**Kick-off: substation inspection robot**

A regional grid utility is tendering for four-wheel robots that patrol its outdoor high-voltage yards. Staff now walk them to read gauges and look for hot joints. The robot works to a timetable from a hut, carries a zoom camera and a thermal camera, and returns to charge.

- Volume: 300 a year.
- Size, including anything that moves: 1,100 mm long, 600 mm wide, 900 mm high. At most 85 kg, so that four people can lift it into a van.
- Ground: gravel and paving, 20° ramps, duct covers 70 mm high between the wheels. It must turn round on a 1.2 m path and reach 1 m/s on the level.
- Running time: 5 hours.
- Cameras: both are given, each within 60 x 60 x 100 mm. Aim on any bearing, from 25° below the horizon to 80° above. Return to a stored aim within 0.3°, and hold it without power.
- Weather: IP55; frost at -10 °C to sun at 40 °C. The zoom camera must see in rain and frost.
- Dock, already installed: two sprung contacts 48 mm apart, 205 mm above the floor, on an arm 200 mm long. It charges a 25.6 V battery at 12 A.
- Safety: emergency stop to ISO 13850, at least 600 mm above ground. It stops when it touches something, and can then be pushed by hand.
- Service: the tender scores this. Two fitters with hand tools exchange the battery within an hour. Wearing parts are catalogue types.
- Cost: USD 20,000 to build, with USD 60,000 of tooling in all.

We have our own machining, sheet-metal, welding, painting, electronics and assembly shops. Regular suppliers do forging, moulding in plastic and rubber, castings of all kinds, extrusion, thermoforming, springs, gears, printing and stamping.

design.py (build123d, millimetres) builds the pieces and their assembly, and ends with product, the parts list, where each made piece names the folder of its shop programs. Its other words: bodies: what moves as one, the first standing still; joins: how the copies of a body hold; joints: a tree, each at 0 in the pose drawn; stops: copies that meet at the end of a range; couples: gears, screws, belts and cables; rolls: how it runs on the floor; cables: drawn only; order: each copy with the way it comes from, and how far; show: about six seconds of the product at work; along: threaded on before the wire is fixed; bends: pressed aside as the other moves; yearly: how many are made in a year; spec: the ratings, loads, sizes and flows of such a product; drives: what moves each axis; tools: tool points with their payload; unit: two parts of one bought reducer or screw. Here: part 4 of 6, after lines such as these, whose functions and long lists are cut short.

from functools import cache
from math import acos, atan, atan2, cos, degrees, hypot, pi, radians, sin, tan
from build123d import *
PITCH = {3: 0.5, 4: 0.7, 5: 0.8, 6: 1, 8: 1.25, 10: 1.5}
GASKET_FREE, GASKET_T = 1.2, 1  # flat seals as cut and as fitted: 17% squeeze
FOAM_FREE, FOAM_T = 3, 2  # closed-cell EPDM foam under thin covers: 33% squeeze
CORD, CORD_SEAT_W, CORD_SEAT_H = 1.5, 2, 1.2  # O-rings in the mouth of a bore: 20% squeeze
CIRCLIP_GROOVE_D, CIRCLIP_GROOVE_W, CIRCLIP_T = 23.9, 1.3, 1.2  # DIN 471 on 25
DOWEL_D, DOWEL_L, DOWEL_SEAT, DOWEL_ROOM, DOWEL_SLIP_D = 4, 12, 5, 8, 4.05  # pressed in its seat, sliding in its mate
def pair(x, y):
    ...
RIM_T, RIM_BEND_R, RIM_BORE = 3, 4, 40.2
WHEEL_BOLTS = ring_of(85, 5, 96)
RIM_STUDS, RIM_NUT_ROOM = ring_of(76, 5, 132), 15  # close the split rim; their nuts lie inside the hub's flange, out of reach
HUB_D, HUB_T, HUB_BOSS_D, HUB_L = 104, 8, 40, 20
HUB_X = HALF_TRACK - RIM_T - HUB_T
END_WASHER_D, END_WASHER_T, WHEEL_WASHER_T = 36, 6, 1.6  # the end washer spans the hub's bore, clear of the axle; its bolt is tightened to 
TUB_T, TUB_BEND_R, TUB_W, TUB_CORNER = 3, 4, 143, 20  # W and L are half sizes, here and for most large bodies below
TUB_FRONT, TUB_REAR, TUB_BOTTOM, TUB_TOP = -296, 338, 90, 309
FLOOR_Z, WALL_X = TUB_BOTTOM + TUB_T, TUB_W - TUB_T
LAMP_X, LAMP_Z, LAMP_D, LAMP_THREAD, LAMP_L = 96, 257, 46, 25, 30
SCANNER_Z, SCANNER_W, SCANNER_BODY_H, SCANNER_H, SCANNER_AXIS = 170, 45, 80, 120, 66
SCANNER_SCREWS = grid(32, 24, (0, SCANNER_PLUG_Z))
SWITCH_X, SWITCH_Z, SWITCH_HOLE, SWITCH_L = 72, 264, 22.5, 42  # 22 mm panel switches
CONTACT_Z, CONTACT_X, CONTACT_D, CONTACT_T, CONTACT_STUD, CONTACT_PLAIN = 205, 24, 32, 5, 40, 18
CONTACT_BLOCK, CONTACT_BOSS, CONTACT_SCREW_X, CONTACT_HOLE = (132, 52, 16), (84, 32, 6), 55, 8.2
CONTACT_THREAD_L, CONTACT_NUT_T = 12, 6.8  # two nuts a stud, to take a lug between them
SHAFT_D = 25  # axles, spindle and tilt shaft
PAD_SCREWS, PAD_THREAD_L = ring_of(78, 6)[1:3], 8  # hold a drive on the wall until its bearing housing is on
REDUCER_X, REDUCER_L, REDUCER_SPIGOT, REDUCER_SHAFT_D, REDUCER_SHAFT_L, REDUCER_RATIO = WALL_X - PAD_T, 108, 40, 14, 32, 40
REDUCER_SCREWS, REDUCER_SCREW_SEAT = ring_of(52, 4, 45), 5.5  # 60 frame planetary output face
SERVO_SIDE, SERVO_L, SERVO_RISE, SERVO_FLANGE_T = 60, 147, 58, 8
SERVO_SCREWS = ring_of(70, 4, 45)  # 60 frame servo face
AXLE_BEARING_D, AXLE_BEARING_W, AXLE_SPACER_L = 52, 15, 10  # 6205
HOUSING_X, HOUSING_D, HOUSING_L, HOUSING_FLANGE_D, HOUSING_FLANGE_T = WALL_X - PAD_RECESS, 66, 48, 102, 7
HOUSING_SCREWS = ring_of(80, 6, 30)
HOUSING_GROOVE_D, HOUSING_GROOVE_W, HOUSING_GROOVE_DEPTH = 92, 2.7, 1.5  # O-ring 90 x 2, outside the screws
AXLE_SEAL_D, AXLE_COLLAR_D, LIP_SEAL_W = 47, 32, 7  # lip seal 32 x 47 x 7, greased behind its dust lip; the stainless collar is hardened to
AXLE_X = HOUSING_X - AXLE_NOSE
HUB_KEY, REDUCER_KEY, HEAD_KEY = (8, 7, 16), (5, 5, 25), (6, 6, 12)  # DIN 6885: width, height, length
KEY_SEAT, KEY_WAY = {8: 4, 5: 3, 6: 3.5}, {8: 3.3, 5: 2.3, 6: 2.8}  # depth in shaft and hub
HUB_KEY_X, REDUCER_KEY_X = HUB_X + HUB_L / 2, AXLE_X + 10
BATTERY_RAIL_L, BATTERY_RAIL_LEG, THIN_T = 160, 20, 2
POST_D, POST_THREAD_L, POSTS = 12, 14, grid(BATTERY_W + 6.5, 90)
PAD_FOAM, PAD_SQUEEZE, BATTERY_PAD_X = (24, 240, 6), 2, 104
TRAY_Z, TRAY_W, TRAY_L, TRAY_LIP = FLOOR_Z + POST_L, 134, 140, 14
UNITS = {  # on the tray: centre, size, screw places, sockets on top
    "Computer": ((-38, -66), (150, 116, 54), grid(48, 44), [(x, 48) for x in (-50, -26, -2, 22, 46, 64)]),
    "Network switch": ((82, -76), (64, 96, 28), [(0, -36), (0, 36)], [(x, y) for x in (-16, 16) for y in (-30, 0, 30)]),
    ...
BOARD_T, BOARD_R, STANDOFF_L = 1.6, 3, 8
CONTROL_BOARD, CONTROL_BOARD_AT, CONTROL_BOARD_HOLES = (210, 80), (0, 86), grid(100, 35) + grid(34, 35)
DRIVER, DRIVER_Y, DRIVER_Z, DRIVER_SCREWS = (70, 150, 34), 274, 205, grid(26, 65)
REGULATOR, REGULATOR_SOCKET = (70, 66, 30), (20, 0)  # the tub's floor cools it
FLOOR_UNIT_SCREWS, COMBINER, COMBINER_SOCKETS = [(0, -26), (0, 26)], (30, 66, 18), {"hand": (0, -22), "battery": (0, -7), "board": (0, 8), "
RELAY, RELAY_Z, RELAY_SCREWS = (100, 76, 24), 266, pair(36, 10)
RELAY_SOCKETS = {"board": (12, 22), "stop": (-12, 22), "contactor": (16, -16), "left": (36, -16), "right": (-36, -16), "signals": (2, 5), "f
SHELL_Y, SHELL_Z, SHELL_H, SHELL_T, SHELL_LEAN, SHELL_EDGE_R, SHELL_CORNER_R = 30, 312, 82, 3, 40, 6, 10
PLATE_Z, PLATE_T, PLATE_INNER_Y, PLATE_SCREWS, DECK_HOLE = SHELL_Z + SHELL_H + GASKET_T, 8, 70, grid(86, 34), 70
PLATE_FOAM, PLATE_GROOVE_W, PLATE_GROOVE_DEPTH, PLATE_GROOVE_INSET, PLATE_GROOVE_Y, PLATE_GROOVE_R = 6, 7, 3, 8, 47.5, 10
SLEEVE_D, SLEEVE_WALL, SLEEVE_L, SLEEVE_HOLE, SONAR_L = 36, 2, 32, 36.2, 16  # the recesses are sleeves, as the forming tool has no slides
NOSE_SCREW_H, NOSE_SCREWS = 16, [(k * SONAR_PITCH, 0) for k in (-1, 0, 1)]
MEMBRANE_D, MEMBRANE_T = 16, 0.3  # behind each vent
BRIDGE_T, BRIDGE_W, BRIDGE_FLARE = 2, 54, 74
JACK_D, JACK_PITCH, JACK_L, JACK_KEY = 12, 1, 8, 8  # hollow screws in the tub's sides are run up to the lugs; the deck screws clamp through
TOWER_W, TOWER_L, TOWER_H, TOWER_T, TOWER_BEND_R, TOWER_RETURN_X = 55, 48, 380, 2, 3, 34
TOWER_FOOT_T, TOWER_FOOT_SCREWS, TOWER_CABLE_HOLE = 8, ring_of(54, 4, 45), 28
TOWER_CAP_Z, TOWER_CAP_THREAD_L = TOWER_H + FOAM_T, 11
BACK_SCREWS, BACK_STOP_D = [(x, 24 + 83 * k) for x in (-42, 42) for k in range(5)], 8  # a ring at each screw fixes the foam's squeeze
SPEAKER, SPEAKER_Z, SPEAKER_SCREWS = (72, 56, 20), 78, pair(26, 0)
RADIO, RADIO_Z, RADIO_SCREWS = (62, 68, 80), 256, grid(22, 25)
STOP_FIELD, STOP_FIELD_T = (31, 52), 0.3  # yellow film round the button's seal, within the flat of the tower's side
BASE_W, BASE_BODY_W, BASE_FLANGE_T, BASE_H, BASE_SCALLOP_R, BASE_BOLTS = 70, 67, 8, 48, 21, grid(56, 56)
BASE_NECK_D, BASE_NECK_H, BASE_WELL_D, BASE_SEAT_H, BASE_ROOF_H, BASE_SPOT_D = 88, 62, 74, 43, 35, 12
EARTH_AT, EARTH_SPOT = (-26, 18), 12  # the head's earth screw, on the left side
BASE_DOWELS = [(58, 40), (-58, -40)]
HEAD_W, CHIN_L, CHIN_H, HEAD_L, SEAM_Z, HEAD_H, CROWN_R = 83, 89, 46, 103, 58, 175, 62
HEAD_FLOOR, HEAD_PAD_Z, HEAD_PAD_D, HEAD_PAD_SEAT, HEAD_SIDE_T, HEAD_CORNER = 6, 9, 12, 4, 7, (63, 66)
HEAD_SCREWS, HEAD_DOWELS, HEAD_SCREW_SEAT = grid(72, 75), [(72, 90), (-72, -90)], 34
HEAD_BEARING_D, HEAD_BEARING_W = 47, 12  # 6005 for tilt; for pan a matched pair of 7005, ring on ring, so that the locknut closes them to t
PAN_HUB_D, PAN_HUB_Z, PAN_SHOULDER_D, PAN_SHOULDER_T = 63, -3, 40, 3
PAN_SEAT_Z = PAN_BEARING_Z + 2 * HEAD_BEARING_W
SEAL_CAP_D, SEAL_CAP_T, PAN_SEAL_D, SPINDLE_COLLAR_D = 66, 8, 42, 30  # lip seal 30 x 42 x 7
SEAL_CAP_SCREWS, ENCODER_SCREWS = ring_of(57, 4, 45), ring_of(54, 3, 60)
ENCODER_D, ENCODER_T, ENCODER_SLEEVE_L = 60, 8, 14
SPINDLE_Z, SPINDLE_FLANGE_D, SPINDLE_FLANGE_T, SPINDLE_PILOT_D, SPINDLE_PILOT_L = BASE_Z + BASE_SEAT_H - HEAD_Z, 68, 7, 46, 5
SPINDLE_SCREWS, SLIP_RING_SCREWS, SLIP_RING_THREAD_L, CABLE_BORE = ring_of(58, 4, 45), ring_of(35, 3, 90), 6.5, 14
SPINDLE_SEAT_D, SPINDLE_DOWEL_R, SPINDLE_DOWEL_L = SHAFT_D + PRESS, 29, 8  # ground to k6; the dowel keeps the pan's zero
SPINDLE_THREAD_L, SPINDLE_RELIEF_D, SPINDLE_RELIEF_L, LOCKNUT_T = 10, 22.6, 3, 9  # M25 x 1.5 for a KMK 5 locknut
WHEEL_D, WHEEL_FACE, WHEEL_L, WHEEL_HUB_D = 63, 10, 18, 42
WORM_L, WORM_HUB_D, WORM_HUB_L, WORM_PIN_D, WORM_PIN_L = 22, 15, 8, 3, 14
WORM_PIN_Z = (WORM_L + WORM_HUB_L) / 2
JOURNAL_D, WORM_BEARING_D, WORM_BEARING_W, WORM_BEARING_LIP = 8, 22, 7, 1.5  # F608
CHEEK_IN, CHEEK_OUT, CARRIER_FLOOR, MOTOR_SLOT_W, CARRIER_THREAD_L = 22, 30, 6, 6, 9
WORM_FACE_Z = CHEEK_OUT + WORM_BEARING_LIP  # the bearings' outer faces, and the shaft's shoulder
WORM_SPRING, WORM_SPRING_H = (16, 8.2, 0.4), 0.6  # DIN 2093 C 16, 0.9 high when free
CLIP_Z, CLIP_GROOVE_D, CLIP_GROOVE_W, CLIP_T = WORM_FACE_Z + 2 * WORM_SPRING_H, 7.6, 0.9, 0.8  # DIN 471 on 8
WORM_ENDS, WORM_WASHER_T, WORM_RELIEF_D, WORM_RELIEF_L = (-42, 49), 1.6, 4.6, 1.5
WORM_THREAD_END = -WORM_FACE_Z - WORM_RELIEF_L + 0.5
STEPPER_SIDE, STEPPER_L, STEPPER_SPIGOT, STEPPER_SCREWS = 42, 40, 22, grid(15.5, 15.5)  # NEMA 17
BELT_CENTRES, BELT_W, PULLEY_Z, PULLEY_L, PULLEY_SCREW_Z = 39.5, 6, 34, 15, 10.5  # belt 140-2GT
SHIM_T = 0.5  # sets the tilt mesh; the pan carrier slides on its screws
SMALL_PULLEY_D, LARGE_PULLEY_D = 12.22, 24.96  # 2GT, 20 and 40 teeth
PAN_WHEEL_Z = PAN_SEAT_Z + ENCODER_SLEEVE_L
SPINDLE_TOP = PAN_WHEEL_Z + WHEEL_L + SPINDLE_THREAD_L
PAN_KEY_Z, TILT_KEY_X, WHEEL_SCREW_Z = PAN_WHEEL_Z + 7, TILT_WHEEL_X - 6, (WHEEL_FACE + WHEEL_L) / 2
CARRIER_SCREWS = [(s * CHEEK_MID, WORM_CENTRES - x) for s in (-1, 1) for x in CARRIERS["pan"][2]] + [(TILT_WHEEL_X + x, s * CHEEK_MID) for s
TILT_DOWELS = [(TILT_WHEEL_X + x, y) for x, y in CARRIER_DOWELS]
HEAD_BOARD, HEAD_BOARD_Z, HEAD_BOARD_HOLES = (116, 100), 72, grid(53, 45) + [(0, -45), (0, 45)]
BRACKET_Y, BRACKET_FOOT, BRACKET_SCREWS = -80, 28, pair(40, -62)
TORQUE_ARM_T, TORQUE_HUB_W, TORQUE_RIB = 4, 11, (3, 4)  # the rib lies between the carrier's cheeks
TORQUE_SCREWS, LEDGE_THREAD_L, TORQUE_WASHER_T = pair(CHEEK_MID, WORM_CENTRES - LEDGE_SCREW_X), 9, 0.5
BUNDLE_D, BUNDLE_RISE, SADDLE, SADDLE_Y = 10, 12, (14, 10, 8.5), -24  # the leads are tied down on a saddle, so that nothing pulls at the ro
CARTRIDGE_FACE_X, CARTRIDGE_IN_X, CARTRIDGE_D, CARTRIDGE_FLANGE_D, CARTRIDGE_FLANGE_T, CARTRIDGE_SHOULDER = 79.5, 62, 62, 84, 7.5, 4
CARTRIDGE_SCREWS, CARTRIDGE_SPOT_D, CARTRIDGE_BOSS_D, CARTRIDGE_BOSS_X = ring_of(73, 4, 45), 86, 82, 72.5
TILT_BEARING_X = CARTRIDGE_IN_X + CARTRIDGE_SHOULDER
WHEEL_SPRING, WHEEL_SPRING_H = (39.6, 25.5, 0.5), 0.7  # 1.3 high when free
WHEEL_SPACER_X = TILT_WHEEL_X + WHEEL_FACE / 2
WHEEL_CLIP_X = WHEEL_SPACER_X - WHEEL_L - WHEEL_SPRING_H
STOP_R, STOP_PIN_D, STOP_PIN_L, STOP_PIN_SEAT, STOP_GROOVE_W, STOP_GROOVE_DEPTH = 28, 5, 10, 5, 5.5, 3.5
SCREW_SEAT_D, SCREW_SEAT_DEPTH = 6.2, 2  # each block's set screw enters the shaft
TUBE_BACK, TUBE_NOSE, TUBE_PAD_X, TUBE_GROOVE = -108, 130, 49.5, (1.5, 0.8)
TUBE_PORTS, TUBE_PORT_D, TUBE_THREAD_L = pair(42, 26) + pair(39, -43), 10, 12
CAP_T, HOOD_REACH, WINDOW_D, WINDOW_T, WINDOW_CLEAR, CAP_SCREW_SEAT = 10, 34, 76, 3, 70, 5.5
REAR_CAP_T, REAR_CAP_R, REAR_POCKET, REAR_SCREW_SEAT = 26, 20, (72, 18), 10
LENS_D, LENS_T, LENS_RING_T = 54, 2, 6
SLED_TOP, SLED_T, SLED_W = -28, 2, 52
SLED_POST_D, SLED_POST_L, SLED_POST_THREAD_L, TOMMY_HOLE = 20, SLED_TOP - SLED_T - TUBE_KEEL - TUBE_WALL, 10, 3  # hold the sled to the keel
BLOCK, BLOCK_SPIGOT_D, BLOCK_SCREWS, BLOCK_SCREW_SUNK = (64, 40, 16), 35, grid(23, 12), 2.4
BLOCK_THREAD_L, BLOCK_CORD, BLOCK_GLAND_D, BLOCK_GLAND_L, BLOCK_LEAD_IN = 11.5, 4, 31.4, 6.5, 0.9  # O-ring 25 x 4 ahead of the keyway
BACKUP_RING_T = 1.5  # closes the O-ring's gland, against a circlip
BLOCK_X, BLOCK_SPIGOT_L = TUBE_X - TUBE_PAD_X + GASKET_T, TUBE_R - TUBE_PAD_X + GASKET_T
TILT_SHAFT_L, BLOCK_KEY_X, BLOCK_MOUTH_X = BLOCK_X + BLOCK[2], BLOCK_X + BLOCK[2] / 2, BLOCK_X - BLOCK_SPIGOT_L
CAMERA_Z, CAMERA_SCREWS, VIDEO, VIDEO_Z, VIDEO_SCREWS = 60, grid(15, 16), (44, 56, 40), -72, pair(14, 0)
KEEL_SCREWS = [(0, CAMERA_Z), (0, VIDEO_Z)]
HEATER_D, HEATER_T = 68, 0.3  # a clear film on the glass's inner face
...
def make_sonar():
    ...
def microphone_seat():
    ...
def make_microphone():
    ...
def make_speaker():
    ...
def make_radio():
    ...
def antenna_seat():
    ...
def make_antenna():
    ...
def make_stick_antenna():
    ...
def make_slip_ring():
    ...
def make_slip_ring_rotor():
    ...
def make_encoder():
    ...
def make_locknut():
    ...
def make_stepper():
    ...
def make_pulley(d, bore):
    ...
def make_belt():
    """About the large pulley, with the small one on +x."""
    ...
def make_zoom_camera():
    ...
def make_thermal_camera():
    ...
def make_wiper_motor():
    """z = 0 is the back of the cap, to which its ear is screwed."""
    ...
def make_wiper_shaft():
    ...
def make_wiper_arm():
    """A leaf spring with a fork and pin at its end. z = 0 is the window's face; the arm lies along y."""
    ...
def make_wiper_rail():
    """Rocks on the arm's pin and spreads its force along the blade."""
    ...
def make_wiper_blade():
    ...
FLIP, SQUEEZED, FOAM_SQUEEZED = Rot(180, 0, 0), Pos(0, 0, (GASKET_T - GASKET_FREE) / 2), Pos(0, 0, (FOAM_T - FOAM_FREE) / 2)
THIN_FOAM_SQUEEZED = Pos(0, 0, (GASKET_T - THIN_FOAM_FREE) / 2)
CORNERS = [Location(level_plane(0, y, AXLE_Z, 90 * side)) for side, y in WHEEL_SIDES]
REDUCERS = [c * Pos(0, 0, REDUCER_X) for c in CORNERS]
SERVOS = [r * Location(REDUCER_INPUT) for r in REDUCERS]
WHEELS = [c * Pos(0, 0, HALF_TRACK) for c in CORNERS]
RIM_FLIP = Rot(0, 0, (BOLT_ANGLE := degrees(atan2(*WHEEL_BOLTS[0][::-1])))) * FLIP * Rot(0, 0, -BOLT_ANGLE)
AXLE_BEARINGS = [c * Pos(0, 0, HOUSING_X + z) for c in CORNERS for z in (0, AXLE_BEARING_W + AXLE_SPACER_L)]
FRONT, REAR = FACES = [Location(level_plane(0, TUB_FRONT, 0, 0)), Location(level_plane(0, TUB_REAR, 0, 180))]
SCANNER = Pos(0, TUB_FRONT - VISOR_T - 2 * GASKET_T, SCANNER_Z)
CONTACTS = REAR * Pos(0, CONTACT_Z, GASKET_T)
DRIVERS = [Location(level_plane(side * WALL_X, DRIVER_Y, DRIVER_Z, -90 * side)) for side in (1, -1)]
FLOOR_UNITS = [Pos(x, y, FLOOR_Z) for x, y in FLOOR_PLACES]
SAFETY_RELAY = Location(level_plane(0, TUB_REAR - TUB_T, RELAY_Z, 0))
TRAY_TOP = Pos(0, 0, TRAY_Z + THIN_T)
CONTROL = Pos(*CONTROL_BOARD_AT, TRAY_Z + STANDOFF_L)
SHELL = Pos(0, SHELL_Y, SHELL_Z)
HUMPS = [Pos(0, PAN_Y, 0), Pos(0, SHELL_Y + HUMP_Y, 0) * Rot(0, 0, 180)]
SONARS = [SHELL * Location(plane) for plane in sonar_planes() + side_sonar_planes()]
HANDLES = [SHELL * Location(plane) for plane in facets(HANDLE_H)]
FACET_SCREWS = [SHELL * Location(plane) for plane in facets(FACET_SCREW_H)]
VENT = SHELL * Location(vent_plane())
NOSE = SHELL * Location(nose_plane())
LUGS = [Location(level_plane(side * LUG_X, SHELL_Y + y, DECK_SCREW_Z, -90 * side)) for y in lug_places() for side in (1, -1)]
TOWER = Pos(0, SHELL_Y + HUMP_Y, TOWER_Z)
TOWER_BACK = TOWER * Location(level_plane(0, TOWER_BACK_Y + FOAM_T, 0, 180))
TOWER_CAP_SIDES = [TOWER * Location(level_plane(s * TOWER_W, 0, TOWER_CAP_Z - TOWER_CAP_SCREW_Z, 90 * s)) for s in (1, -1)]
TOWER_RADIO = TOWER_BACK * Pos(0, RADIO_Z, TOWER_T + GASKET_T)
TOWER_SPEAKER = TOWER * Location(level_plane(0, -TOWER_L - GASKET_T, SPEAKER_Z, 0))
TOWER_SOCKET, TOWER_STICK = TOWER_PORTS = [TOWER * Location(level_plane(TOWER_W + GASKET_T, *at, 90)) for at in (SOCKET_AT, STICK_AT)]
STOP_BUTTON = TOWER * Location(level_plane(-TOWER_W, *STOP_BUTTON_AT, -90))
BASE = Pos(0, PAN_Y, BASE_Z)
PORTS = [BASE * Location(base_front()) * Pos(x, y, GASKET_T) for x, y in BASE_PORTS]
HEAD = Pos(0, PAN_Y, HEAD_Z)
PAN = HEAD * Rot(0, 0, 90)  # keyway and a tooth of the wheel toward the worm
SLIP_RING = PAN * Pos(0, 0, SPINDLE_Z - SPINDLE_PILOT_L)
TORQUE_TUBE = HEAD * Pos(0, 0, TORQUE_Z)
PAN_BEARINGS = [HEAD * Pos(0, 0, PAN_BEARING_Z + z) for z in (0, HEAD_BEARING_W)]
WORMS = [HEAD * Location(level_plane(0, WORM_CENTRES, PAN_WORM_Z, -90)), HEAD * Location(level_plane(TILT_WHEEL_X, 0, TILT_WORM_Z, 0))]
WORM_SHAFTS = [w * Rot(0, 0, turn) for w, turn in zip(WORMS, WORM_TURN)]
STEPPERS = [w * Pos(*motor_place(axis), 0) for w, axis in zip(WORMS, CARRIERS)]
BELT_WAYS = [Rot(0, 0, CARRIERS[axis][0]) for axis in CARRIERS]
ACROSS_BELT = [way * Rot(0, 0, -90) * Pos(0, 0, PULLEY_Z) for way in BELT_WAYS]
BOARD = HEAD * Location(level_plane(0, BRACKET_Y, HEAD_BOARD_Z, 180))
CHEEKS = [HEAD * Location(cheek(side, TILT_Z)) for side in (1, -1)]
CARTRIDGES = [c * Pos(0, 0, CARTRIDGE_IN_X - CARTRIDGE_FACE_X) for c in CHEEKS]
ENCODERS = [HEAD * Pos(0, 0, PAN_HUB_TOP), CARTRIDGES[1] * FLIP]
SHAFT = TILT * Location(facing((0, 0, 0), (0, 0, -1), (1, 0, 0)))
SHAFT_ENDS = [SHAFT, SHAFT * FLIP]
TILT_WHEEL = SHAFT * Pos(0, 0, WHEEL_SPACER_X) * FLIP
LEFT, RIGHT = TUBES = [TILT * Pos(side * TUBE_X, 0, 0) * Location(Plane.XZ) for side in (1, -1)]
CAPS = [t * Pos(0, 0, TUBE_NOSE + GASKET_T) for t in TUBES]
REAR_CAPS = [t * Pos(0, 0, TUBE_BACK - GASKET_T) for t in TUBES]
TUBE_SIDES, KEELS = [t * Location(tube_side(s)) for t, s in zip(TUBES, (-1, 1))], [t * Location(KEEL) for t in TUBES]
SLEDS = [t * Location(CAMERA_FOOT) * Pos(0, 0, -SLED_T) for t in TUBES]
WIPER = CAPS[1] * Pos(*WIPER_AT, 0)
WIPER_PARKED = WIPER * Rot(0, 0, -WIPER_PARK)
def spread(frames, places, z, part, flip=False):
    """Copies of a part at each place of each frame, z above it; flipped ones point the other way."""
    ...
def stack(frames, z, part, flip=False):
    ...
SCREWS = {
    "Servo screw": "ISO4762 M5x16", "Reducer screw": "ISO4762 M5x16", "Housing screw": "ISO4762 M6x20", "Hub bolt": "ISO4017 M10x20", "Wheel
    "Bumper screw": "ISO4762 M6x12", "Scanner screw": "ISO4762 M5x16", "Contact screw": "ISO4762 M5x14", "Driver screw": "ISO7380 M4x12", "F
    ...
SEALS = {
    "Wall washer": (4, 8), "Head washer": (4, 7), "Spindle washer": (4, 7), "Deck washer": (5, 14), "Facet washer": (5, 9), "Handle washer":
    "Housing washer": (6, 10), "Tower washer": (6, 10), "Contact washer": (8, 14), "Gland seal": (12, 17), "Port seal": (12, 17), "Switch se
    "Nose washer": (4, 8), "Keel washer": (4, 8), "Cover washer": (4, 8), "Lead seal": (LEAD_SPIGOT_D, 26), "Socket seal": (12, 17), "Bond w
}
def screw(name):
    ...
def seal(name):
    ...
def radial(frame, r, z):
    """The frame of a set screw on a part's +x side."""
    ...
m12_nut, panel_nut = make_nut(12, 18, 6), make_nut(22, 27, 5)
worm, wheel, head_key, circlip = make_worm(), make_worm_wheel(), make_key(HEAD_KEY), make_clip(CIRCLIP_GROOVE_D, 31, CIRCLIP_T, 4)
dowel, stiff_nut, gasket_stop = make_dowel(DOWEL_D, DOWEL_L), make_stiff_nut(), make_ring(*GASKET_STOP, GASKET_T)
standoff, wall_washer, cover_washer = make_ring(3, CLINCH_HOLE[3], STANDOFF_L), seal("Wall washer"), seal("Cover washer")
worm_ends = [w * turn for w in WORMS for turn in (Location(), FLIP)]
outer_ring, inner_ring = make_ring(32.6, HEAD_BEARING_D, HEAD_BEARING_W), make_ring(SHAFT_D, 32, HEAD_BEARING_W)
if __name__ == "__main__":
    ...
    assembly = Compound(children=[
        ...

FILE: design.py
        Pos(0, TUB_FRONT - GASKET_T, SCANNER_Z) * make_scanner_bracket(),  # Scanner bracket-1
        SCANNER * make_scanner(),  # Scanner-1
        SCANNER * Pos(0, -SCANNER_AXIS, SCANNER_BODY_H) * make_scanner_hood(),  # Scanner hood-1
        *spread(FRONT, shifted(SCANNER_SCREWS, (0, SCANNER_Z)), -TUB_T, screw("Scanner screw"), True),  # Scanner screw
        *spread(FRONT, pair(LAMP_X, LAMP_Z), 0, seal("Lamp seal")),  # Lamp seal
        *spread(FRONT, pair(LAMP_X, LAMP_Z), GASKET_T, make_panel_part([(LAMP_D / 2, 0), (LAMP_D / 2, 7, 2), (17, 7), (16, 4), (9, 7), (0, 8)], LAMP_THREAD, LAMP_L)),  # Headlamp
        *spread(FRONT, pair(LAMP_X, LAMP_Z), -TUB_T, make_nut(LAMP_THREAD, 32, 6), True),  # Lamp nut
        *spread(REAR, pair(SWITCH_X, SWITCH_Z), 0, seal("Switch seal")),  # Switch seal
        REAR * Pos(-SWITCH_X, SWITCH_Z, GASKET_T) * make_brake_switch(),  # Brake switch-1
        REAR * Pos(SWITCH_X, SWITCH_Z, GASKET_T) * make_main_switch(),  # Main switch-1
        *spread(REAR, pair(SWITCH_X, SWITCH_Z), -TUB_T, panel_nut, True),  # Switch nut
        CONTACTS * Pos(0, 0, -GASKET_T) * THIN_FOAM_SQUEEZED * make_contact_gasket(),  # Contact gasket-1
        *spread(CONTACTS, pair(CONTACT_SCREW_X, 0), -GASKET_T, gasket_stop),  # Contact stop
        CONTACTS * make_contact_block(),  # Contact block-1
        *spread(CONTACTS, pair(CONTACT_X, 0), CONTACT_BLOCK[2], make_contact()),  # Charge contact
        *spread(CONTACTS, pair(CONTACT_X, 0), -CONTACT_BOSS[2], seal("Contact washer"), True),  # Contact washer
        *spread([CONTACTS * Pos(0, 0, -k * CONTACT_NUT_T) for k in (0, 1)], pair(CONTACT_X, 0), -CONTACT_BOSS[2] - GASKET_T, make_nut(8, 13, CONTACT_NUT_T), True),  # Contact nut
        *spread(CONTACTS, pair(CONTACT_SCREW_X, 0), -TUB_T - GASKET_T, screw("Contact screw"), True),  # Contact screw
        *stack(DRIVERS, 0, make_driver()),  # Servo driver
        *spread(DRIVERS, DRIVER_SCREWS, -TUB_T - GASKET_T, screw("Driver screw"), True),  # Driver screw
        FLOOR_UNITS[0] * make_contactor(),  # Contactor-1
        FLOOR_UNITS[1] * make_fuse_holder(),  # Fuse holder-1
        FLOOR_UNITS[2] * make_case(COMBINER, FLOOR_UNIT_SCREWS, COMBINER_SOCKETS.values()),  # Charge combiner-1
        FLOOR_UNITS[3] * make_case(REGULATOR, FLOOR_UNIT_SCREWS, [REGULATOR_SOCKET], fins=5),  # Regulator-1
        SAFETY_RELAY * make_case(RELAY, RELAY_SCREWS, RELAY_SOCKETS.values()),  # Safety relay-1
        *spread(SAFETY_RELAY, RELAY_SCREWS, -TUB_T - GASKET_T, screw("Relay screw"), True),  # Relay screw
        *spread(FLOOR_UNITS, FLOOR_UNIT_SCREWS, -TUB_T - GASKET_T, screw("Floor screw"), True),  # Floor screw
        *spread(FLOOR_UNITS, FLOOR_UNIT_SCREWS, -TUB_T, wall_washer, True),  # Wall washer
        *spread(DRIVERS, DRIVER_SCREWS, -TUB_T, wall_washer, True),  # Wall washer
        *spread(SAFETY_RELAY, RELAY_SCREWS, -TUB_T, wall_washer, True),  # Wall washer

        *stack(REDUCERS, 0, make_reducer()),  # Reducer
        *stack(REDUCERS, 0, make_reducer_output()),  # Reducer output
        *stack(SERVOS, 0, make_reducer_input()),  # Reducer input
        *stack([s * Location(COLLAR_SEAT) for s in SERVOS], 0, screw("Collar screw")),  # Collar screw
        *stack(SERVOS, 0, make_servo()),  # Servo motor
        *stack(SERVOS, 0, make_pin(11, (-30, SERVO_L - 21))),  # Servo rotor
        *spread(SERVOS, SERVO_SCREWS, SERVO_FLANGE_T, screw("Servo screw")),  # Servo screw
        *stack(CORNERS, REDUCER_KEY_X, make_key(REDUCER_KEY, REDUCER_SHAFT_D)),  # Reducer key
        *stack(REDUCERS, 0, make_axle_pad()),  # Axle pad
        *spread(REDUCERS, REDUCER_SCREWS, REDUCER_SCREW_SEAT, screw("Reducer screw")),  # Reducer screw
        *spread(CORNERS, PAD_SCREWS, TUB_W - 0.02, screw("Pad screw")),  # Pad screw
        *stack(CORNERS, HOUSING_X, make_bearing_housing()),  # Bearing housing
        *stack(CORNERS, TUB_W + HOUSING_GROOVE_DEPTH / 2, make_o_ring(HOUSING_GROOVE_D - 2, 2)),  # Housing O ring
        *spread(CORNERS, HOUSING_SCREWS, TUB_W + HOUSING_FLANGE_T, seal("Housing washer")),  # Housing washer
        *spread(CORNERS, HOUSING_SCREWS, TUB_W + HOUSING_FLANGE_T + GASKET_T, screw("Housing screw")),  # Housing screw
        *stack(AXLE_BEARINGS, 0, make_ring(34.2, AXLE_BEARING_D, AXLE_BEARING_W)),  # Axle bearing outer
        *stack(AXLE_BEARINGS, 0, make_ring(SHAFT_D, 33.6, AXLE_BEARING_W)),  # Axle bearing inner
        *stack(CORNERS, HOUSING_X + AXLE_BEARING_W, make_axle_spacer()),  # Axle spacer
        *stack(CORNERS, HOUSING_X + AXLE_BEARING_W, make_axle_sleeve()),  # Axle sleeve
        *stack(CORNERS, HOUSING_X + HOUSING_L - LIP_SEAL_W, make_lip_seal(AXLE_COLLAR_D, AXLE_SEAL_D, dust_lip=True)),  # Axle seal
        *stack(CORNERS, AXLE_X, make_axle()),  # Axle
        *stack(CORNERS, HOUSING_X - CIRCLIP_T, circlip),  # Axle circlip
        *stack(CORNERS, HUB_KEY_X, make_key(HUB_KEY)),  # Hub key
        *stack(CORNERS, HUB_X, make_hub()),  # Hub
        *stack(CORNERS, HUB_X + HUB_L, make_end_washer()),  # End washer
        *stack(CORNERS, HUB_X + HUB_L + END_WASHER_T, screw("Hub bolt")),  # Hub bolt
        *stack(WHEELS, 0, make_rim_half()),  # Rim half
        *stack([w * RIM_FLIP for w in WHEELS], 0, make_inner_rim_half()),  # Inner rim half
        *spread(WHEELS, RIM_STUDS, RIM_T, make_round(6, 15), True),  # Rim stud
        *spread(WHEELS, RIM_STUDS, -RIM_T, stiff_nut, True),  # Rim nut
        *stack(WHEELS, 0, make_tyre()),  # Tyre
        *stack([w * Location(valve_seat()) for w in WHEELS], 0, make_valve()),  # Valve
        *spread(WHEELS, WHEEL_BOLTS, RIM_T, make_ring(8.4, 16, WHEEL_WASHER_T)),  # Wheel washer
        *spread(WHEELS, WHEEL_BOLTS, RIM_T + WHEEL_WASHER_T, screw("Wheel bolt")),  # Wheel bolt

        Pos(0, 0, FLOOR_Z) * make_battery(),  # Battery-1
        *spread(Location(), POSTS, FLOOR_Z, make_tray_post()),  # Tray post
        *spread(Location(), POSTS, TUB_BOTTOM, seal("Post washer"), True),  # Post washer
        *spread(Location(), POSTS, TUB_BOTTOM - GASKET_T, screw("Post screw"), True),  # Post screw
        *spread(Location(), pair(BATTERY_PAD_X, 0), TRAY_Z - PAD_FOAM[2], make_battery_pad()),  # Battery pad
        Pos(0, 0, TRAY_Z) * make_tray(),  # Tray-1
        *spread(TRAY_TOP, POSTS, 0, screw("Tray screw")),  # Tray screw
        TRAY_TOP * Pos(*UNITS["Computer"][0]) * make_case(*UNITS["Computer"][1:], fins=14),  # Computer-1
        TRAY_TOP * Pos(*UNITS["Network switch"][0]) * make_case(*UNITS["Network switch"][1:]),  # Network switch-1
        TRAY_TOP * Pos(*UNITS["Converter"][0]) * make_case(*UNITS["Converter"][1:], fins=5),  # Converter-1
        TRAY_TOP * Pos(*UNITS["Inertial unit"][0]) * make_case(*UNITS["Inertial unit"][1:]),  # Inertial unit-1
        TRAY_TOP * Pos(*UNITS["Fan"][0]) * make_fan(),  # Fan-1
        *spread(Location(), unit_screws(), TRAY_Z, screw("Unit screw"), True),  # Unit screw
        *spread(CONTROL, CONTROL_BOARD_HOLES, -STANDOFF_L, standoff),  # Tray standoff
        CONTROL * make_control_board(),  # Control board-1
        *spread(CONTROL, CONTROL_BOARD_HOLES, BOARD_T, screw("Control board screw")),  # Control board screw

        SHELL * make_shell(),  # Shell-1
        *stack(SONARS[:10], 0, make_sonar_sleeve()),  # Sonar sleeve
        *stack(SONARS[10:], 0, make_side_sleeve()),  # Side sleeve
        *stack(SONARS, -SLEEVE_L, make_sonar()),  # Sonar
        VENT * make_vent_panel(),  # Vent panel-1
        *spread(VENT, VENTS, -SHELL_T, make_round(MEMBRANE_D, MEMBRANE_T), True),  # Vent membrane
        *stack(HUMPS, SHELL_Z, make_bridge()),  # Bridge
        *stack(LUGS, 0, make_deck_lug()),  # Deck lug
        *stack(LUGS, BRIDGE_T, make_clinch_nut(5)),  # Deck nut
        *stack(LUGS, -JACK_L, make_deck_jack()),  # Deck jack
        *stack(LUGS, -JACK_L, seal("Deck washer"), True),  # Deck washer
        *stack(LUGS, -JACK_L - GASKET_T, screw("Deck screw"), True),  # Deck screw
        *spread(NOSE, NOSE_SCREWS, 0, seal("Nose washer")),  # Nose washer
        *spread(NOSE, NOSE_SCREWS, GASKET_T, screw("Nose screw")),  # Nose screw
        *spread(HANDLES, HANDLE_FEET, -SHELL_T, make_handle_spacer()),  # Handle spacer
        *spread(HANDLES, HANDLE_FEET, 0, seal("Handle washer")),  # Handle washer
        *stack(HANDLES, GASKET_T, make_handle()),  # Handle
        *spread(HANDLES, HANDLE_FEET, -SHELL_T - BRIDGE_T, screw("Handle screw"), True),  # Handle screw
        *stack(FACET_SCREWS, -SHELL_T - BRIDGE_T, make_clinch_nut(5), True),  # Facet nut
        *stack(FACET_SCREWS, 0, seal("Facet washer")),  # Facet washer
        *stack(FACET_SCREWS, GASKET_T, screw("Facet screw")),  # Facet screw
        *stack(HUMPS, PLATE_Z + (PLATE_GROOVE_DEPTH - GASKET_T - PLATE_FOAM) / 2, make_plate_gasket()),  # Plate gasket
        *spread(HUMPS, PLATE_SCREWS, PLATE_Z - GASKET_T - SHELL_T, make_plate_spacer()),  # Plate spacer
        HUMPS[0] * Pos(0, 0, PLATE_Z) * make_head_plate(),  # Head plate-1
        HUMPS[1] * Pos(0, 0, PLATE_Z) * make_tower_plate(),  # Tower plate-1
        *spread(HUMPS, PLATE_SCREWS, PLATE_Z - GASKET_T - SHELL_T - BRIDGE_T, screw("Plate screw"), True),  # Plate screw

        TOWER * make_tower_body(),  # Tower body-1
        TOWER * make_tower_foot(),  # Tower foot-1
        *spread(TOWER, TOWER_FOOT_SCREWS, -PLATE_T, seal("Tower washer"), True),  # Tower washer
        *spread(TOWER, TOWER_FOOT_SCREWS, -PLATE_T - GASKET_T, screw("Tower screw"), True),  # Tower screw
        TOWER * Pos(0, 0, -PLATE_T) * make_tower_grommet(),  # Tower grommet-1
        TOWER * Pos(0, 0, TOWER_H) * FOAM_SQUEEZED * make_roof_gasket(),  # Roof gasket-1
        TOWER * Pos(0, 0, TOWER_CAP_Z) * make_tower_cap(),  # Tower cap-1
        *stack(TOWER_CAP_SIDES, 0, cover_washer),  # Cover washer
        *stack(TOWER_CAP_SIDES, GASKET_T, screw("Tower cap screw")),  # Tower cap screw
        TOWER_BACK * Pos(0, 0, -FOAM_T) * FOAM_SQUEEZED * make_back_gasket(),  # Back gasket-1
        *spread(TOWER_BACK, BACK_SCREWS, -FOAM_T, make_ring(4.3, BACK_STOP_D, FOAM_T)),  # Back stop
        TOWER_BACK * make_tower_back(),  # Tower back-1
        *spread(TOWER_BACK, BACK_SCREWS, -FOAM_T - TOWER_T, make_clinch_nut(4), True),  # Back nut
        *spread(TOWER_BACK, BACK_SCREWS, TOWER_T, screw("Back screw")),  # Back screw
        *stack([TOWER_SPEAKER, TOWER_RADIO], -GASKET_T, seal("Lead seal")),  # Lead seal
        *spread(TOWER_SPEAKER, SPEAKER_SCREWS, -GASKET_T, cover_washer),  # Cover washer
        *spread(TOWER_RADIO, RADIO_SCREWS, -GASKET_T, cover_washer),  # Cover washer
        TOWER_SPEAKER * make_speaker(),  # Loudspeaker-1
        TOWER_SPEAKER * Location(microphone_seat()) * make_microphone(),  # Microphone-1
        *spread(TOWER_SPEAKER, SPEAKER_SCREWS, -GASKET_T - TOWER_T, screw("Speaker screw"), True),  # Speaker screw
        TOWER_RADIO * make_radio(),  # Radio-1

        *spread(TOWER_RADIO, RADIO_SCREWS, -GASKET_T - TOWER_T, screw("Radio screw"), True),  # Radio screw
        TOWER_RADIO * Location(antenna_seat()) * make_antenna(),  # Antenna-1
        *stack(TOWER_PORTS, -GASKET_T, seal("Socket seal")),  # Socket seal
        TOWER_SOCKET * make_charge_socket(),  # Charge socket-1
        TOWER_STICK * make_stick_antenna(),  # Stick antenna-1
        *stack(TOWER_PORTS, -GASKET_T - TOWER_T, m12_nut, True),  # Socket nut
        STOP_BUTTON * make_ring(*STOP_FIELD, STOP_FIELD_T),  # Stop field-1
        *stack(STOP_BUTTON, 0, seal("Switch seal")),  # Switch seal
        STOP_BUTTON * Pos(0, 0, GASKET_T) * make_panel_part([(15, 0), (15, 8), (10, 8), (10, 16), (20, 16), (20, 24, 3), (0, 28)], 22, SWITCH_L),  # Stop button-1
        *stack(STOP_BUTTON, -TOWER_T, panel_nut, True),  # Switch nut

        BASE * Pos(0, 0, -GASKET_T) * THIN_FOAM_SQUEEZED * make_base_gasket(),  # Base gasket-1
        *spread(BASE, BASE_BOLTS, -GASKET_T, make_ring(6.1, 12, GASKET_T)),  # Base stop
        *spread(BASE, BASE_DOWELS, -GASKET_T - DOWEL_SEAT, dowel),  # Base dowel
        BASE * make_pan_base(),  # Pan base-1
        *spread(BASE, BASE_BOLTS, BASE_FLANGE_T - 1, screw("Base bolt")),  # Base bolt
        *stack(PORTS, -GASKET_T, seal("Port seal")),  # Port seal
        PORTS[0] * make_panel_part([(9, 0), (9, 4), (7.5, 4), (7.5, 20, 1), (0, 20)], 12, 10),  # Service socket-1
        PORTS[1] * make_panel_part([(9, 0), (9, 10, 2), (0, 10)], 12, 8),  # Breather-1
        BASE * Location(base_left()) * Pos(*EARTH_AT) * screw("Earth screw"),  # Earth screw-1
        PAN * Pos(0, 0, SPINDLE_Z) * make_spindle(),  # Spindle-1
        BASE * Pos(0, SPINDLE_DOWEL_R, BASE_SEAT_H - SPINDLE_DOWEL_L / 2) * make_dowel(DOWEL_D, SPINDLE_DOWEL_L),  # Spindle dowel-1
        BASE * Pos(0, 0, BASE_SEAT_H - CORD_SEAT_H / 2) * make_o_ring(SPINDLE_PILOT_D, CORD),  # Spindle O ring-1
        *spread(BASE, SPINDLE_SCREWS, BASE_ROOF_H, seal("Spindle washer"), True),  # Spindle washer
        *spread(BASE, SPINDLE_SCREWS, BASE_ROOF_H - GASKET_T, screw("Spindle screw"), True),  # Spindle screw
        SLIP_RING * make_slip_ring(),  # Slip ring-1
        SLIP_RING * make_slip_ring_rotor(),  # Slip ring rotor-1
        *spread(SLIP_RING, SLIP_RING_SCREWS, -2.5, screw("Slip ring screw"), True),  # Slip ring screw
        HEAD * make_pan_housing(),  # Pan housing-1
        *stack(PAN_BEARINGS, 0, outer_ring),  # Pan bearing outer
        *stack(PAN_BEARINGS, 0, inner_ring),  # Pan bearing inner
        *stack(CARTRIDGES, CARTRIDGE_SHOULDER, outer_ring),  # Head bearing outer
        *stack(CARTRIDGES, CARTRIDGE_SHOULDER, inner_ring),  # Head bearing inner
        HEAD * Pos(0, 0, PAN_HUB_Z + CORD_SEAT_H / 2) * make_o_ring(HEAD_BEARING_D, CORD),  # Cap O ring-1
        HEAD * Pos(0, 0, PAN_HUB_Z - SEAL_CAP_T) * make_seal_cap(),  # Seal cap-1
        HEAD * Pos(0, 0, PAN_HUB_Z - SEAL_CAP_T + LIP_SEAL_W) * FLIP * make_lip_seal(SPINDLE_COLLAR_D, PAN_SEAL_D),  # Pan seal-1
        *spread(HEAD, SEAL_CAP_SCREWS, PAN_HUB_Z - SEAL_CAP_T, screw("Seal cap screw"), True),  # Seal cap screw
        *stack(ENCODERS, 0, make_encoder()),  # Encoder
        *stack([HEAD * Pos(0, 0, PAN_SEAT_Z), SHAFT * Pos(0, 0, -TILT_BEARING_X)], 0, make_ring(SHAFT_D + 0.04, 31, ENCODER_SLEEVE_L)),  # Encoder rotor
        *spread(ENCODERS, ENCODER_SCREWS, ENCODER_T - 3, screw("Encoder screw")),  # Encoder screw
        *stack([PAN * Pos(0, 0, PAN_WHEEL_Z), TILT_WHEEL], 0, wheel),  # Worm wheel
        *stack([PAN * Pos(0, 0, PAN_KEY_Z), SHAFT * Pos(0, 0, TILT_KEY_X), *[e * Pos(0, 0, BLOCK_KEY_X) for e in SHAFT_ENDS]], 0, head_key),  # Head key
        PAN * Pos(0, 0, PAN_WHEEL_Z + WHEEL_L) * make_locknut(),  # Locknut-1
        WORMS[0] * make_pan_carrier(),  # Pan carrier-1
        WORMS[1] * make_tilt_carrier(),  # Tilt carrier-1
        *spread(HEAD, CARRIER_SCREWS[4:], HEAD_PAD_Z, make_ring(4.1, 8, SHIM_T)),  # Mesh shim
        *spread(HEAD, CARRIER_SCREWS + BRACKET_SCREWS, HEAD_PAD_SEAT, seal("Head washer"), True),  # Head washer
        *spread(HEAD, CARRIER_SCREWS, HEAD_PAD_SEAT - GASKET_T, screw("Carrier screw"), True),  # Carrier screw
        *stack(WORM_SHAFTS, 0, worm),  # Worm
        *stack(WORM_SHAFTS, 0, make_worm_shaft()),  # Worm shaft
        *stack([radial(w, 0, WORM_PIN_Z) for w in WORM_SHAFTS], -WORM_PIN_L / 2, make_dowel(WORM_PIN_D, WORM_PIN_L)),  # Worm pin
        *stack(WORMS, -WORM_FACE_Z, make_ring(6.4, 12, WORM_WASHER_T), True),  # Worm washer
        *stack(WORMS, -WORM_FACE_Z - WORM_WASHER_T, stiff_nut, True),  # Worm nut
        *stack(worm_ends, WORM_FACE_Z - WORM_BEARING_W, make_flanged_ring()),  # Worm bearing outer
        *stack(worm_ends, WORM_FACE_Z - WORM_BEARING_W, make_ring(JOURNAL_D, 12.5, WORM_BEARING_W)),  # Worm bearing inner
        *stack([w * Pos(0, 0, WORM_FACE_Z + WORM_SPRING_H) * turn for w in WORMS for turn in (FLIP, Location())], 0, make_disc_spring(WORM_SPRING, WORM_SPRING_H)),  # Worm spring
        *stack(WORMS, CLIP_Z, make_clip(CLIP_GROOVE_D, 11, CLIP_T, 2)),  # Worm clip
        *stack(STEPPERS, CHEEK_IN, make_stepper()),  # Stepper
        *stack(STEPPERS, CHEEK_IN, make_pin(5, (5 - STEPPER_L, 25))),  # Stepper shaft
        *spread(STEPPERS, STEPPER_SCREWS, CHEEK_OUT, screw("Stepper screw")),  # Stepper screw
        *stack([w * a for w, a in zip(WORMS, ACROSS_BELT)], 0, make_pulley(LARGE_PULLEY_D, JOURNAL_D)),  # Worm pulley
        *stack([m * a for m, a in zip(STEPPERS, ACROSS_BELT)], 0, make_pulley(SMALL_PULLEY_D, 5)),  # Motor pulley
        *[radial(f * a, d / 2 + 5, PULLEY_SCREW_Z) * screw("Pulley screw") for w, m, a in zip(WORMS, STEPPERS, ACROSS_BELT) for f, d in ((w, JOURNAL_D), (m, 5))],  # Pulley screw
        *stack([w * way for w, way in zip(WORMS, BELT_WAYS)], PULLEY_Z + 1, make_belt()),  # Belt
        TORQUE_TUBE * make_torque_tube(),  # Torque tube-1
        *spread(TORQUE_TUBE, TORQUE_SCREWS, TORQUE_ARM_T, make_ring(3.2, 7, TORQUE_WASHER_T)),  # Torque tube washer
        *spread(TORQUE_TUBE, TORQUE_SCREWS, TORQUE_ARM_T + TORQUE_WASHER_T, screw("Torque tube screw")),  # Torque tube screw
        TORQUE_TUBE * Pos(0, SADDLE_Y, 0) * make_cable_tie(),  # Cable tie-1
        HEAD * Pos(0, BRACKET_Y, HEAD_PAD_Z) * make_board_bracket(),  # Board bracket-1
        *spread(HEAD, BRACKET_SCREWS, HEAD_PAD_Z + THIN_T, make_clinch_nut(4)),  # Bracket nut
        *spread(HEAD, BRACKET_SCREWS, HEAD_PAD_SEAT - GASKET_T, screw("Bracket screw"), True),  # Bracket screw
        *spread(BOARD, HEAD_BOARD_HOLES, 0, standoff),  # Head standoff
        BOARD * Pos(0, 0, STANDOFF_L) * make_head_board(),  # Head board-1
        *spread(BOARD, HEAD_BOARD_HOLES, STANDOFF_L + BOARD_T, screw("Head board screw")),  # Head board screw
        HEAD * Pos(0, 0, SEAM_Z) * THIN_FOAM_SQUEEZED * make_head_gasket(),  # Head gasket-1
        *spread(HEAD, HEAD_SCREWS, SEAM_Z, gasket_stop),  # Gasket stop
        *spread(HEAD, HEAD_DOWELS, SEAM_Z - DOWEL_SEAT, dowel),  # Dowel
        *spread(HEAD, TILT_DOWELS, HEAD_PAD_Z - DOWEL_SEAT, dowel),  # Dowel
        HEAD * Pos(0, 0, BELL_Z) * make_tilt_housing(),  # Tilt housing-1
        *spread(HEAD, HEAD_SCREWS, HEAD_SCREW_SEAT, screw("Head screw"), True),  # Head screw
        *stack(CARTRIDGES, 0, make_cartridge()),  # Cartridge
        *stack(CHEEKS, -CORD_SEAT_H / 2, make_o_ring(CARTRIDGE_D, CORD)),  # Cartridge O ring
        *spread(CHEEKS, CARTRIDGE_SCREWS, CARTRIDGE_FLANGE_T - 0.02, screw("Cartridge screw")),  # Cartridge screw
        *stack(CHEEKS, CARTRIDGE_FLANGE_T - LIP_SEAL_W, make_lip_seal(SHAFT_D, HEAD_BEARING_D)),  # Tilt seal

        SHAFT * make_tilt_shaft(),  # Tilt shaft-1
        *stack(SHAFT_ENDS, TILT_BEARING_X + HEAD_BEARING_W, circlip),  # Tilt circlip
        *stack(SHAFT, WHEEL_CLIP_X - CIRCLIP_T, circlip),  # Tilt circlip
        TILT_WHEEL * Pos(0, 0, WHEEL_L) * make_disc_spring(WHEEL_SPRING, WHEEL_SPRING_H),  # Wheel spring-1
        SHAFT * Pos(0, 0, WHEEL_SPACER_X) * make_wheel_spacer(),  # Wheel spacer-1
        *stack(SHAFT_ENDS, TILT_SHAFT_L, make_cable_bush()),  # Cable bush
        SHAFT * Location(facing((SHAFT_D / 2, 0, 0), (0, 0, 1), (1, 0, 0))) * make_window_bush(),  # Window bush-1
        radial(TILT_WHEEL, WHEEL_HUB_D / 2, WHEEL_SCREW_Z) * screw("Wheel set screw"),  # Wheel set screw-1
        *stack(SHAFT_ENDS, BLOCK_X, make_tube_block()),  # Tube block
        *stack(SHAFT_ENDS, BLOCK_X - GASKET_T, SQUEEZED * make_block_gasket()),  # Block gasket
        *spread(TUBE_SIDES, BLOCK_SCREWS, -BLOCK_SPIGOT_L, make_ring(4.1, 8, GASKET_T)),  # Block stop
        *stack(SHAFT_ENDS, BLOCK_MOUTH_X + BLOCK_GLAND_L - BLOCK_CORD / 2, make_o_ring(SHAFT_D, BLOCK_CORD)),  # Block O ring
        *stack(SHAFT_ENDS, BLOCK_MOUTH_X, make_ring(SHAFT_D, BLOCK_GLAND_D, BACKUP_RING_T)),  # Backup ring
        *stack(SHAFT_ENDS, BLOCK_MOUTH_X - CIRCLIP_T, circlip),  # Block circlip
        *[radial(e * Rot(0, 0, turn), SHAFT_D / 2 - SCREW_SEAT_DEPTH + 12, BLOCK_KEY_X) * screw("Block set screw") for e, turn in zip(SHAFT_ENDS, (90, -90))],  # Block set screw
        LEFT * make_left_tube(),  # Left tube-1
        RIGHT * make_right_tube(),  # Right tube-1
        *spread(TUBE_SIDES, BLOCK_SCREWS, -BLOCK_SCREW_SUNK - 0.02, screw("Block screw")),  # Block screw
        *stack([f * Pos(*stop_place(s)) for f, s in zip(TUBE_SIDES, (-1, 1))], -STOP_PIN_SEAT, make_dowel(STOP_PIN_D, STOP_PIN_L)),  # Stop pin
        *stack([t * Pos(0, 0, z) for t in TUBES for z in (TUBE_NOSE, TUBE_BACK - GASKET_T)], 0, SQUEEZED * make_cap_gasket()),  # Cap gasket
        CAPS[0] * make_thermal_cap(),  # Thermal cap-1
        CAPS[1] * make_zoom_cap(),  # Zoom cap-1
        *spread(CAPS, TUBE_PORTS, CAP_SCREW_SEAT, screw("Front cap screw")),  # Front cap screw
        *stack(REAR_CAPS, 0, make_rear_cap()),  # Rear cap
        *spread(REAR_CAPS, TUBE_PORTS, -REAR_SCREW_SEAT, screw("Rear cap screw"), True),  # Rear cap screw
        CAPS[0] * Pos(0, 0, CAP_T - WINDOW_T) * make_lens_ring(),  # Lens ring-1
        CAPS[0] * Pos(0, 0, CAP_T - WINDOW_T - 1) * make_pin(LENS_D, (0, LENS_T)),  # Germanium window-1
        CAPS[1] * Pos(0, 0, CAP_T - WINDOW_T) * make_pin(WINDOW_D, (0, WINDOW_T)),  # Glass window-1
        CAPS[1] * Pos(0, 0, CAP_T - WINDOW_T - HEATER_T) * make_round(HEATER_D, HEATER_T),  # Window heater-1
        *stack(SLEDS, 0, make_sled()),  # Sled
        *spread(SLEDS, flipped(KEEL_SCREWS), SLED_T, make_round(4, 10), True),  # Sled stud
        *spread(SLEDS, flipped(KEEL_SCREWS), -SLED_POST_L, make_sled_post()),  # Sled post
        *spread(KEELS, KEEL_SCREWS, 0, seal("Keel washer")),  # Keel washer
        *spread(KEELS, KEEL_SCREWS, GASKET_T, screw("Keel screw")),  # Keel screw
        LEFT * Pos(0, 0, CAMERA_Z) * make_thermal_camera(),  # Thermal camera-1
        RIGHT * Pos(0, 0, CAMERA_Z) * make_zoom_camera(),  # Zoom camera-1
        *spread(SLEDS, [(0, -VIDEO_Z)], SLED_T, make_case(VIDEO, VIDEO_SCREWS, thread=3, fins=4)),  # Video encoder
        *spread(SLEDS, sled_screws(), 0, screw("Sled screw"), True),  # Sled screw
        WIPER * Pos(0, 0, CORD_SEAT_H / 2) * make_o_ring(WIPER_NOSE_D, CORD),  # Wiper O ring-1
        WIPER * make_wiper_motor(),  # Wiper motor-1
        *spread(WIPER, WIPER_MOTOR_SCREWS, -WIPER_EAR_T, screw("Wiper motor screw"), True),  # Wiper motor screw
        WIPER_PARKED * make_wiper_shaft(),  # Wiper shaft-1
        WIPER_PARKED * Pos(0, 0, CAP_T) * make_wiper_arm(),  # Wiper arm-1
        WIPER_PARKED * Pos(0, 0, CAP_T) * make_wiper_rail(),  # Wiper rail-1
        WIPER_PARKED * Pos(0, 0, CAP_T) * make_wiper_blade(),  # Wiper blade-1
        radial(WIPER_PARKED, WIPER_FLAT + 3, CAP_T + WIPER_SCREW_Z) * screw("Wiper screw"),  # Wiper screw-1
    ])


# ================================================================ the product
def copies(name, count, first=1):
    return [f"{name}-{k}" for k in range(first, first + count)]


def share(name, count, k):
    """The k-th set, from 0, of a piece that comes in sets of count."""
    return copies(name, count, k * count + 1)


def spot(frame, x=0, y=0, z=0):
    return [round(v, 2) for v in (frame * Pos(x, y, z)).position]


def way(frame, x=0, y=0, z=1):
    return [round(v, 6) for v in (frame * Pos(x, y, z)).position - frame.position]


def made(name, material, finish, **more):
    return {name: {"folder": name.lower().replace(" ", "_"), "material": material, "finish": finish, **more}}


def unit(name, bought, finish, grams, material="steel", **more):
    return {name: {"bought": bought, "finish": finish, "grams": grams, "material": material, **more}}


def thread(male, d, pitch, zs, places=((0, 0),), on=Plane.XY):
    return [{"male": male, "d": d, "pitch": pitch, "from": spot(Location(on), x, y, zs[0]), "to": spot(Location(on), x, y, zs[1])} for x, y in places]


def taps(d, zs, places, on=Plane.XY):
    return thread(False, d, PITCH[d], zs, places, on)


SHEET, BAR, CASTING = "aluminium 5052-H32", "aluminium 6061-T6", "aluminium A356"
BLACK, WHITE, BLUE, ANODISED = "#17181b paint", "#e6e6e2 paint", "#4f7fd0 paint", "aluminium"
REDUCER = "planetary reducer 40:1 with bevel input, 60 frame, 44 N m"
SERVO = "servo motor 60 frame 24 V 200 W 3000 rpm with 2500 line encoder and 0.6 N m spring brake"
STEPPER = "stepper motor NEMA 17 x 40, 24 V 1.2 A 0.4 N m"
SLIP = "capsule slip ring 22 mm, 18 ways 2 A, Ethernet rated, with two flats on its stub"
ENCODER = "absolute ring encoder 14 bit SSI, bore 25, 3.3 V 0.1 W"
WIPER_UNIT = "geared DC motor 12 mm, 24 V 1.5 W, with mounting flange, end switch and shaft seal"
WIPER_ARM = "sprung camera wiper arm, 1 N, with centre-pivoted rubber blade, 66 long"
LIDAR = "2D laser scanner 190 degrees IP67, 24 V 10 W"
INTERCOM = "weatherproof loudspeaker with amplifier and stub microphone 12 V 5 W"
F608 = "flanged ball bearing F608-2RS"
PAN_PAIR = "sealed angular contact ball bearing 7005 AC, matched back to back for light preload"

PIECES = {
    **made("Tub pan", SHEET, BLACK), **made("Front wall", SHEET, BLACK), **made("Rear wall", SHEET, BLACK), **made("Deck ring", SHEET, BLACK), **made("Battery rail", SHEET, BLACK),
    **made("Nose bracket", SHEET, BLACK), **made("Battery pad", "foam", "black foam"),
    **{name: piece for flat in ("Bracket", "Scanner", "Contact") for name, piece in made(f"{flat} gasket", "foam", "black foam").items()}, **made("Block gasket", "rubber EPDM", "black rubber"),
    **{name: piece for flat in ("Plate", "Back", "Roof") for name, piece in made(f"{flat} gasket", "foam", "black foam").items()}, **made("Base gasket", "foam", "light grey foam"),
    **made("Bumper plate", SHEET, "#2b2d31 paint"), **made("Bumper rail", SHEET, "#2b2d31 paint"), **made("Gusset", SHEET, "#2b2d31 paint"), **made("Scanner bracket", SHEET, BLACK),
    **made("Contact block", "acetal (POM)", "black plastic"), **made("Charge contact", "copper", "nickel", threads=thread(True, 8, 1.25, (-CONTACT_STUD, -CONTACT_PLAIN))),
    **made("Tray post", BAR, ANODISED), **made("Tray", SHEET, ANODISED), **made("Control board", "FR4", "green plastic"), **made("Head board", "FR4", "green plastic"),
    **made("Axle pad", BAR, ANODISED), **made("Bearing housing", BAR, BLACK), **made("Axle spacer", BAR, ANODISED), **made("Axle", "stainless steel 420", "stainless steel"),
    **made("Hub", "steel C45", "#77704a zinc steel"), **made("End washer", "steel C45", "#77704a zinc steel"), **made("Rim half", SHEET, "#e4e7ef paint"),
    **made("Inner rim half", SHEET, "#e4e7ef paint"), **made("Axle sleeve", "stainless steel 303", "stainless steel"),
    **made("Shell", "ASA", BLUE), **made("Sonar sleeve", "ASA", BLUE), **made("Side sleeve", "ASA", BLUE), **made("Vent panel", SHEET, BLACK),
    **made("Bridge", "steel DC01", "zinc steel"), **made("Handle", "stainless steel 304", "chrome"), **made("Head plate", SHEET, WHITE), **made("Tower plate", SHEET, WHITE),
    **made("Deck lug", "steel DC01", "zinc steel"), **made("Plate spacer", BAR, ANODISED), **made("Handle spacer", BAR, ANODISED),
    **made("Tower body", SHEET, "#23262e paint"), **made("Tower foot", SHEET, "#23262e paint"), **made("Tower back", SHEET, "#23262e paint"), **made("Tower cap", "acetal (POM)", "#23262e plastic"),
    **made("Pan base", CASTING, WHITE), **made("Pan housing", CASTING, WHITE), **made("Tilt housing", CASTING, WHITE), **made("Head gasket", "foam", "light grey foam"),
    **made("Spindle", "stainless steel 303", "stainless steel", threads=thread(True, 25, 1.5, (SPINDLE_TOP - SPINDLE_Z, SPINDLE_TOP - SPINDLE_Z - SPINDLE_THREAD_L - 1))),
    **made("Wheel spacer", "stainless steel 303", "stainless steel"), **made("Seal cap", BAR, ANODISED),
    **made("Cartridge", BAR, ANODISED), **made("Tilt shaft", "stainless steel 303", "stainless steel"),
    **made("Worm shaft", "alloy steel 42CrMo4", "steel", threads=thread(True, 6, 1, (WORM_ENDS[0], WORM_THREAD_END))), **made("Pan carrier", BAR, ANODISED), **made("Tilt carrier", BAR, ANODISED),
    **made("Board bracket", SHEET, ANODISED), **made("Tube block", BAR, ANODISED), **made("Left tube", "aluminium 6063-T6", WHITE), **made("Right tube", "aluminium 6063-T6", WHITE),
    **made("Thermal cap", BAR, WHITE), **made("Zoom cap", BAR, WHITE), **made("Rear cap", BAR, WHITE), **made("Cap gasket", "rubber EPDM", "light grey rubber"),
    **made("Lens ring", BAR, BLACK), **made("Sled", SHEET, ANODISED), **made("Sled post", BAR, ANODISED), **made("Torque tube", "PA12", "white plastic"),

    **{name: {"bought": size, "finish": "stainless steel"} for name, size in SCREWS.items()},
    "Hub bolt": {"bought": SCREWS["Hub bolt"], "finish": "#5d5838 zinc steel"}, "Rim stud": {"bought": "STUD M6x15", "finish": "#e4e7ef paint"},
    "Earth screw": {"bought": SCREWS["Earth screw"], "finish": "#b39a4a zinc steel"},
    **{name: {"bought": size} for name, size in {
        "Bumper nut": "CLINCH M6", "Deck nut": "CLINCH M5", "Facet nut": "CLINCH M5", "Back nut": "CLINCH M4", "Bracket nut": "CLINCH M4", "Tray standoff": "STANDOFF M3x8",
        "Head standoff": "STANDOFF M3x8", "Gland": "GLAND M12", "Gland nut": "ISO4035 M12x1.5", "Socket nut": "ISO4035 M12x1.5", "Contact nut": "ISO4032 M8", "Dowel": "ISO2338 4x12",
        "Housing O ring": "ORING 90x2", "Spindle O ring": "ORING 46x1.5", "Cap O ring": "ORING 47x1.5", "Cartridge O ring": "ORING 62x1.5", "Block O ring": "ORING 25x4",
        "Axle bearing outer": "BEARING 6205", "Axle bearing inner": "BEARING 6205", "Head bearing outer": "BEARING 6005", "Head bearing inner": "BEARING 6005",
        "Gasket stop": "ISO7089 M5", "Scanner stop": "ISO7089 M5", "Contact stop": "ISO7089 M5",
        "Wheel washer": "ISO7089 M8", "Nose nut": "CLINCH M4", "Rim nut": "ISO7040 M6", "Sled stud": "STUD M4x10", "Wiper O ring": "ORING 6x1.5", "Torque tube washer": "ISO7089 M3",
        "Worm washer": "ISO7089 M6", "Worm nut": "ISO7040 M6", "Worm pin": "ISO2338 3x14", "Base dowel": "ISO2338 4x12", "Spindle dowel": "ISO2338 4x8", "Bond nut": "CLINCH M5", "Stop pin": "ISO2338 5x10"}.items()},
    **{name: {"bought": f"{'bonded sealing washer' if 'washer' in name else 'flat sealing ring'} {bore} x {d}", "finish": "black rubber", "material": "rubber EPDM"} for name, (bore, d) in SEALS.items()},
    **unit("Worm clip", "circlip DIN 471 8 x 0.8", "blackened steel", 0.2, "spring steel", flexible=True), **unit("Mesh shim", "shim washers DIN 988 4 x 8, packed to 0.3 to 0.7", "steel", 0.15),
    **unit("Worm bearing outer", F608, "steel", 9), **unit("Worm bearing inner", F608, "steel", 4),
    **unit("Worm spring", "disc spring DIN 2093 C 16 x 8.2 x 0.4", "blackened steel", 0.45, "spring steel", flexible=True),
    **unit("Wheel spring", "disc spring for ball bearings 39.6 x 25.5 x 0.5", "blackened steel", 2.8, "spring steel", flexible=True),
    **unit("Pan bearing outer", PAN_PAIR, "steel", 55), **unit("Pan bearing inner", PAN_PAIR, "steel", 25),
    **unit("Worm", "ground worm module 1, one start, right hand, pitch diameter 18, bore 8", "steel", 42, "case-hardening steel 16MnCr5"),
    **unit("Worm wheel", "throated worm wheel module 1, 60 teeth, CuSn12, bore 25 with keyway", "bronze", 260, "phosphor bronze",
           threads=taps(4, (WHEEL_HUB_D / 2, SHAFT_D / 2 + KEY_WAY[6]), [(0, WHEEL_SCREW_Z)], Plane.YZ)),
    **unit("Base stop", "shim washer DIN 988 6 x 12 x 1", "stainless steel", 0.7, "stainless steel"), **unit("Block stop", "shim washer DIN 988 4 x 8 x 1", "stainless steel", 0.3, "stainless steel"),
    **unit("Backup ring", "back-up ring 25 x 31.4 x 1.5", "white plastic", 0.6, "acetal (POM)"),
    **unit("Block circlip", "circlip DIN 471 25 x 1.2, zinc-plated", "zinc steel", 2, "spring steel", flexible=True),
    **unit("Axle circlip", "circlip DIN 471 25 x 1.2", "blackened steel", 2, "spring steel", flexible=True), **unit("Tilt circlip", "circlip DIN 471 25 x 1.2", "blackened steel", 2, "spring steel", flexible=True),

    **unit("Hub key", "parallel key DIN 6885 A 8 x 7 x 16", "steel", 6), **unit("Reducer key", "parallel key DIN 6885 A 5 x 5 x 25", "steel", 5), **unit("Head key", "parallel key DIN 6885 A 6 x 6 x 12", "steel", 3),
    **unit("Axle seal", "lip seal 32 x 47 x 7 with dust lip, DIN 3760 AS", "black rubber", 12, "rubber NBR"), **unit("Pan seal", "lip seal 30 x 42 x 7", "black rubber", 9, "rubber NBR"),
    **unit("Tilt seal", "lip seal 25 x 47 x 7", "black rubber", 14, "rubber NBR"),
    **unit("Tower grommet", "split sealing grommet for five cables, 28 mm hole", "black rubber", 7, "rubber EPDM"), **unit("Window bush", "oval grommet for a 12 x 32 slot", "black rubber", 1, "rubber EPDM"),
    **unit("Vent membrane", "self-adhesive vent 16 mm, water-repellent acrylic membrane on nylon", "white plastic", 0.05, "PA6"),
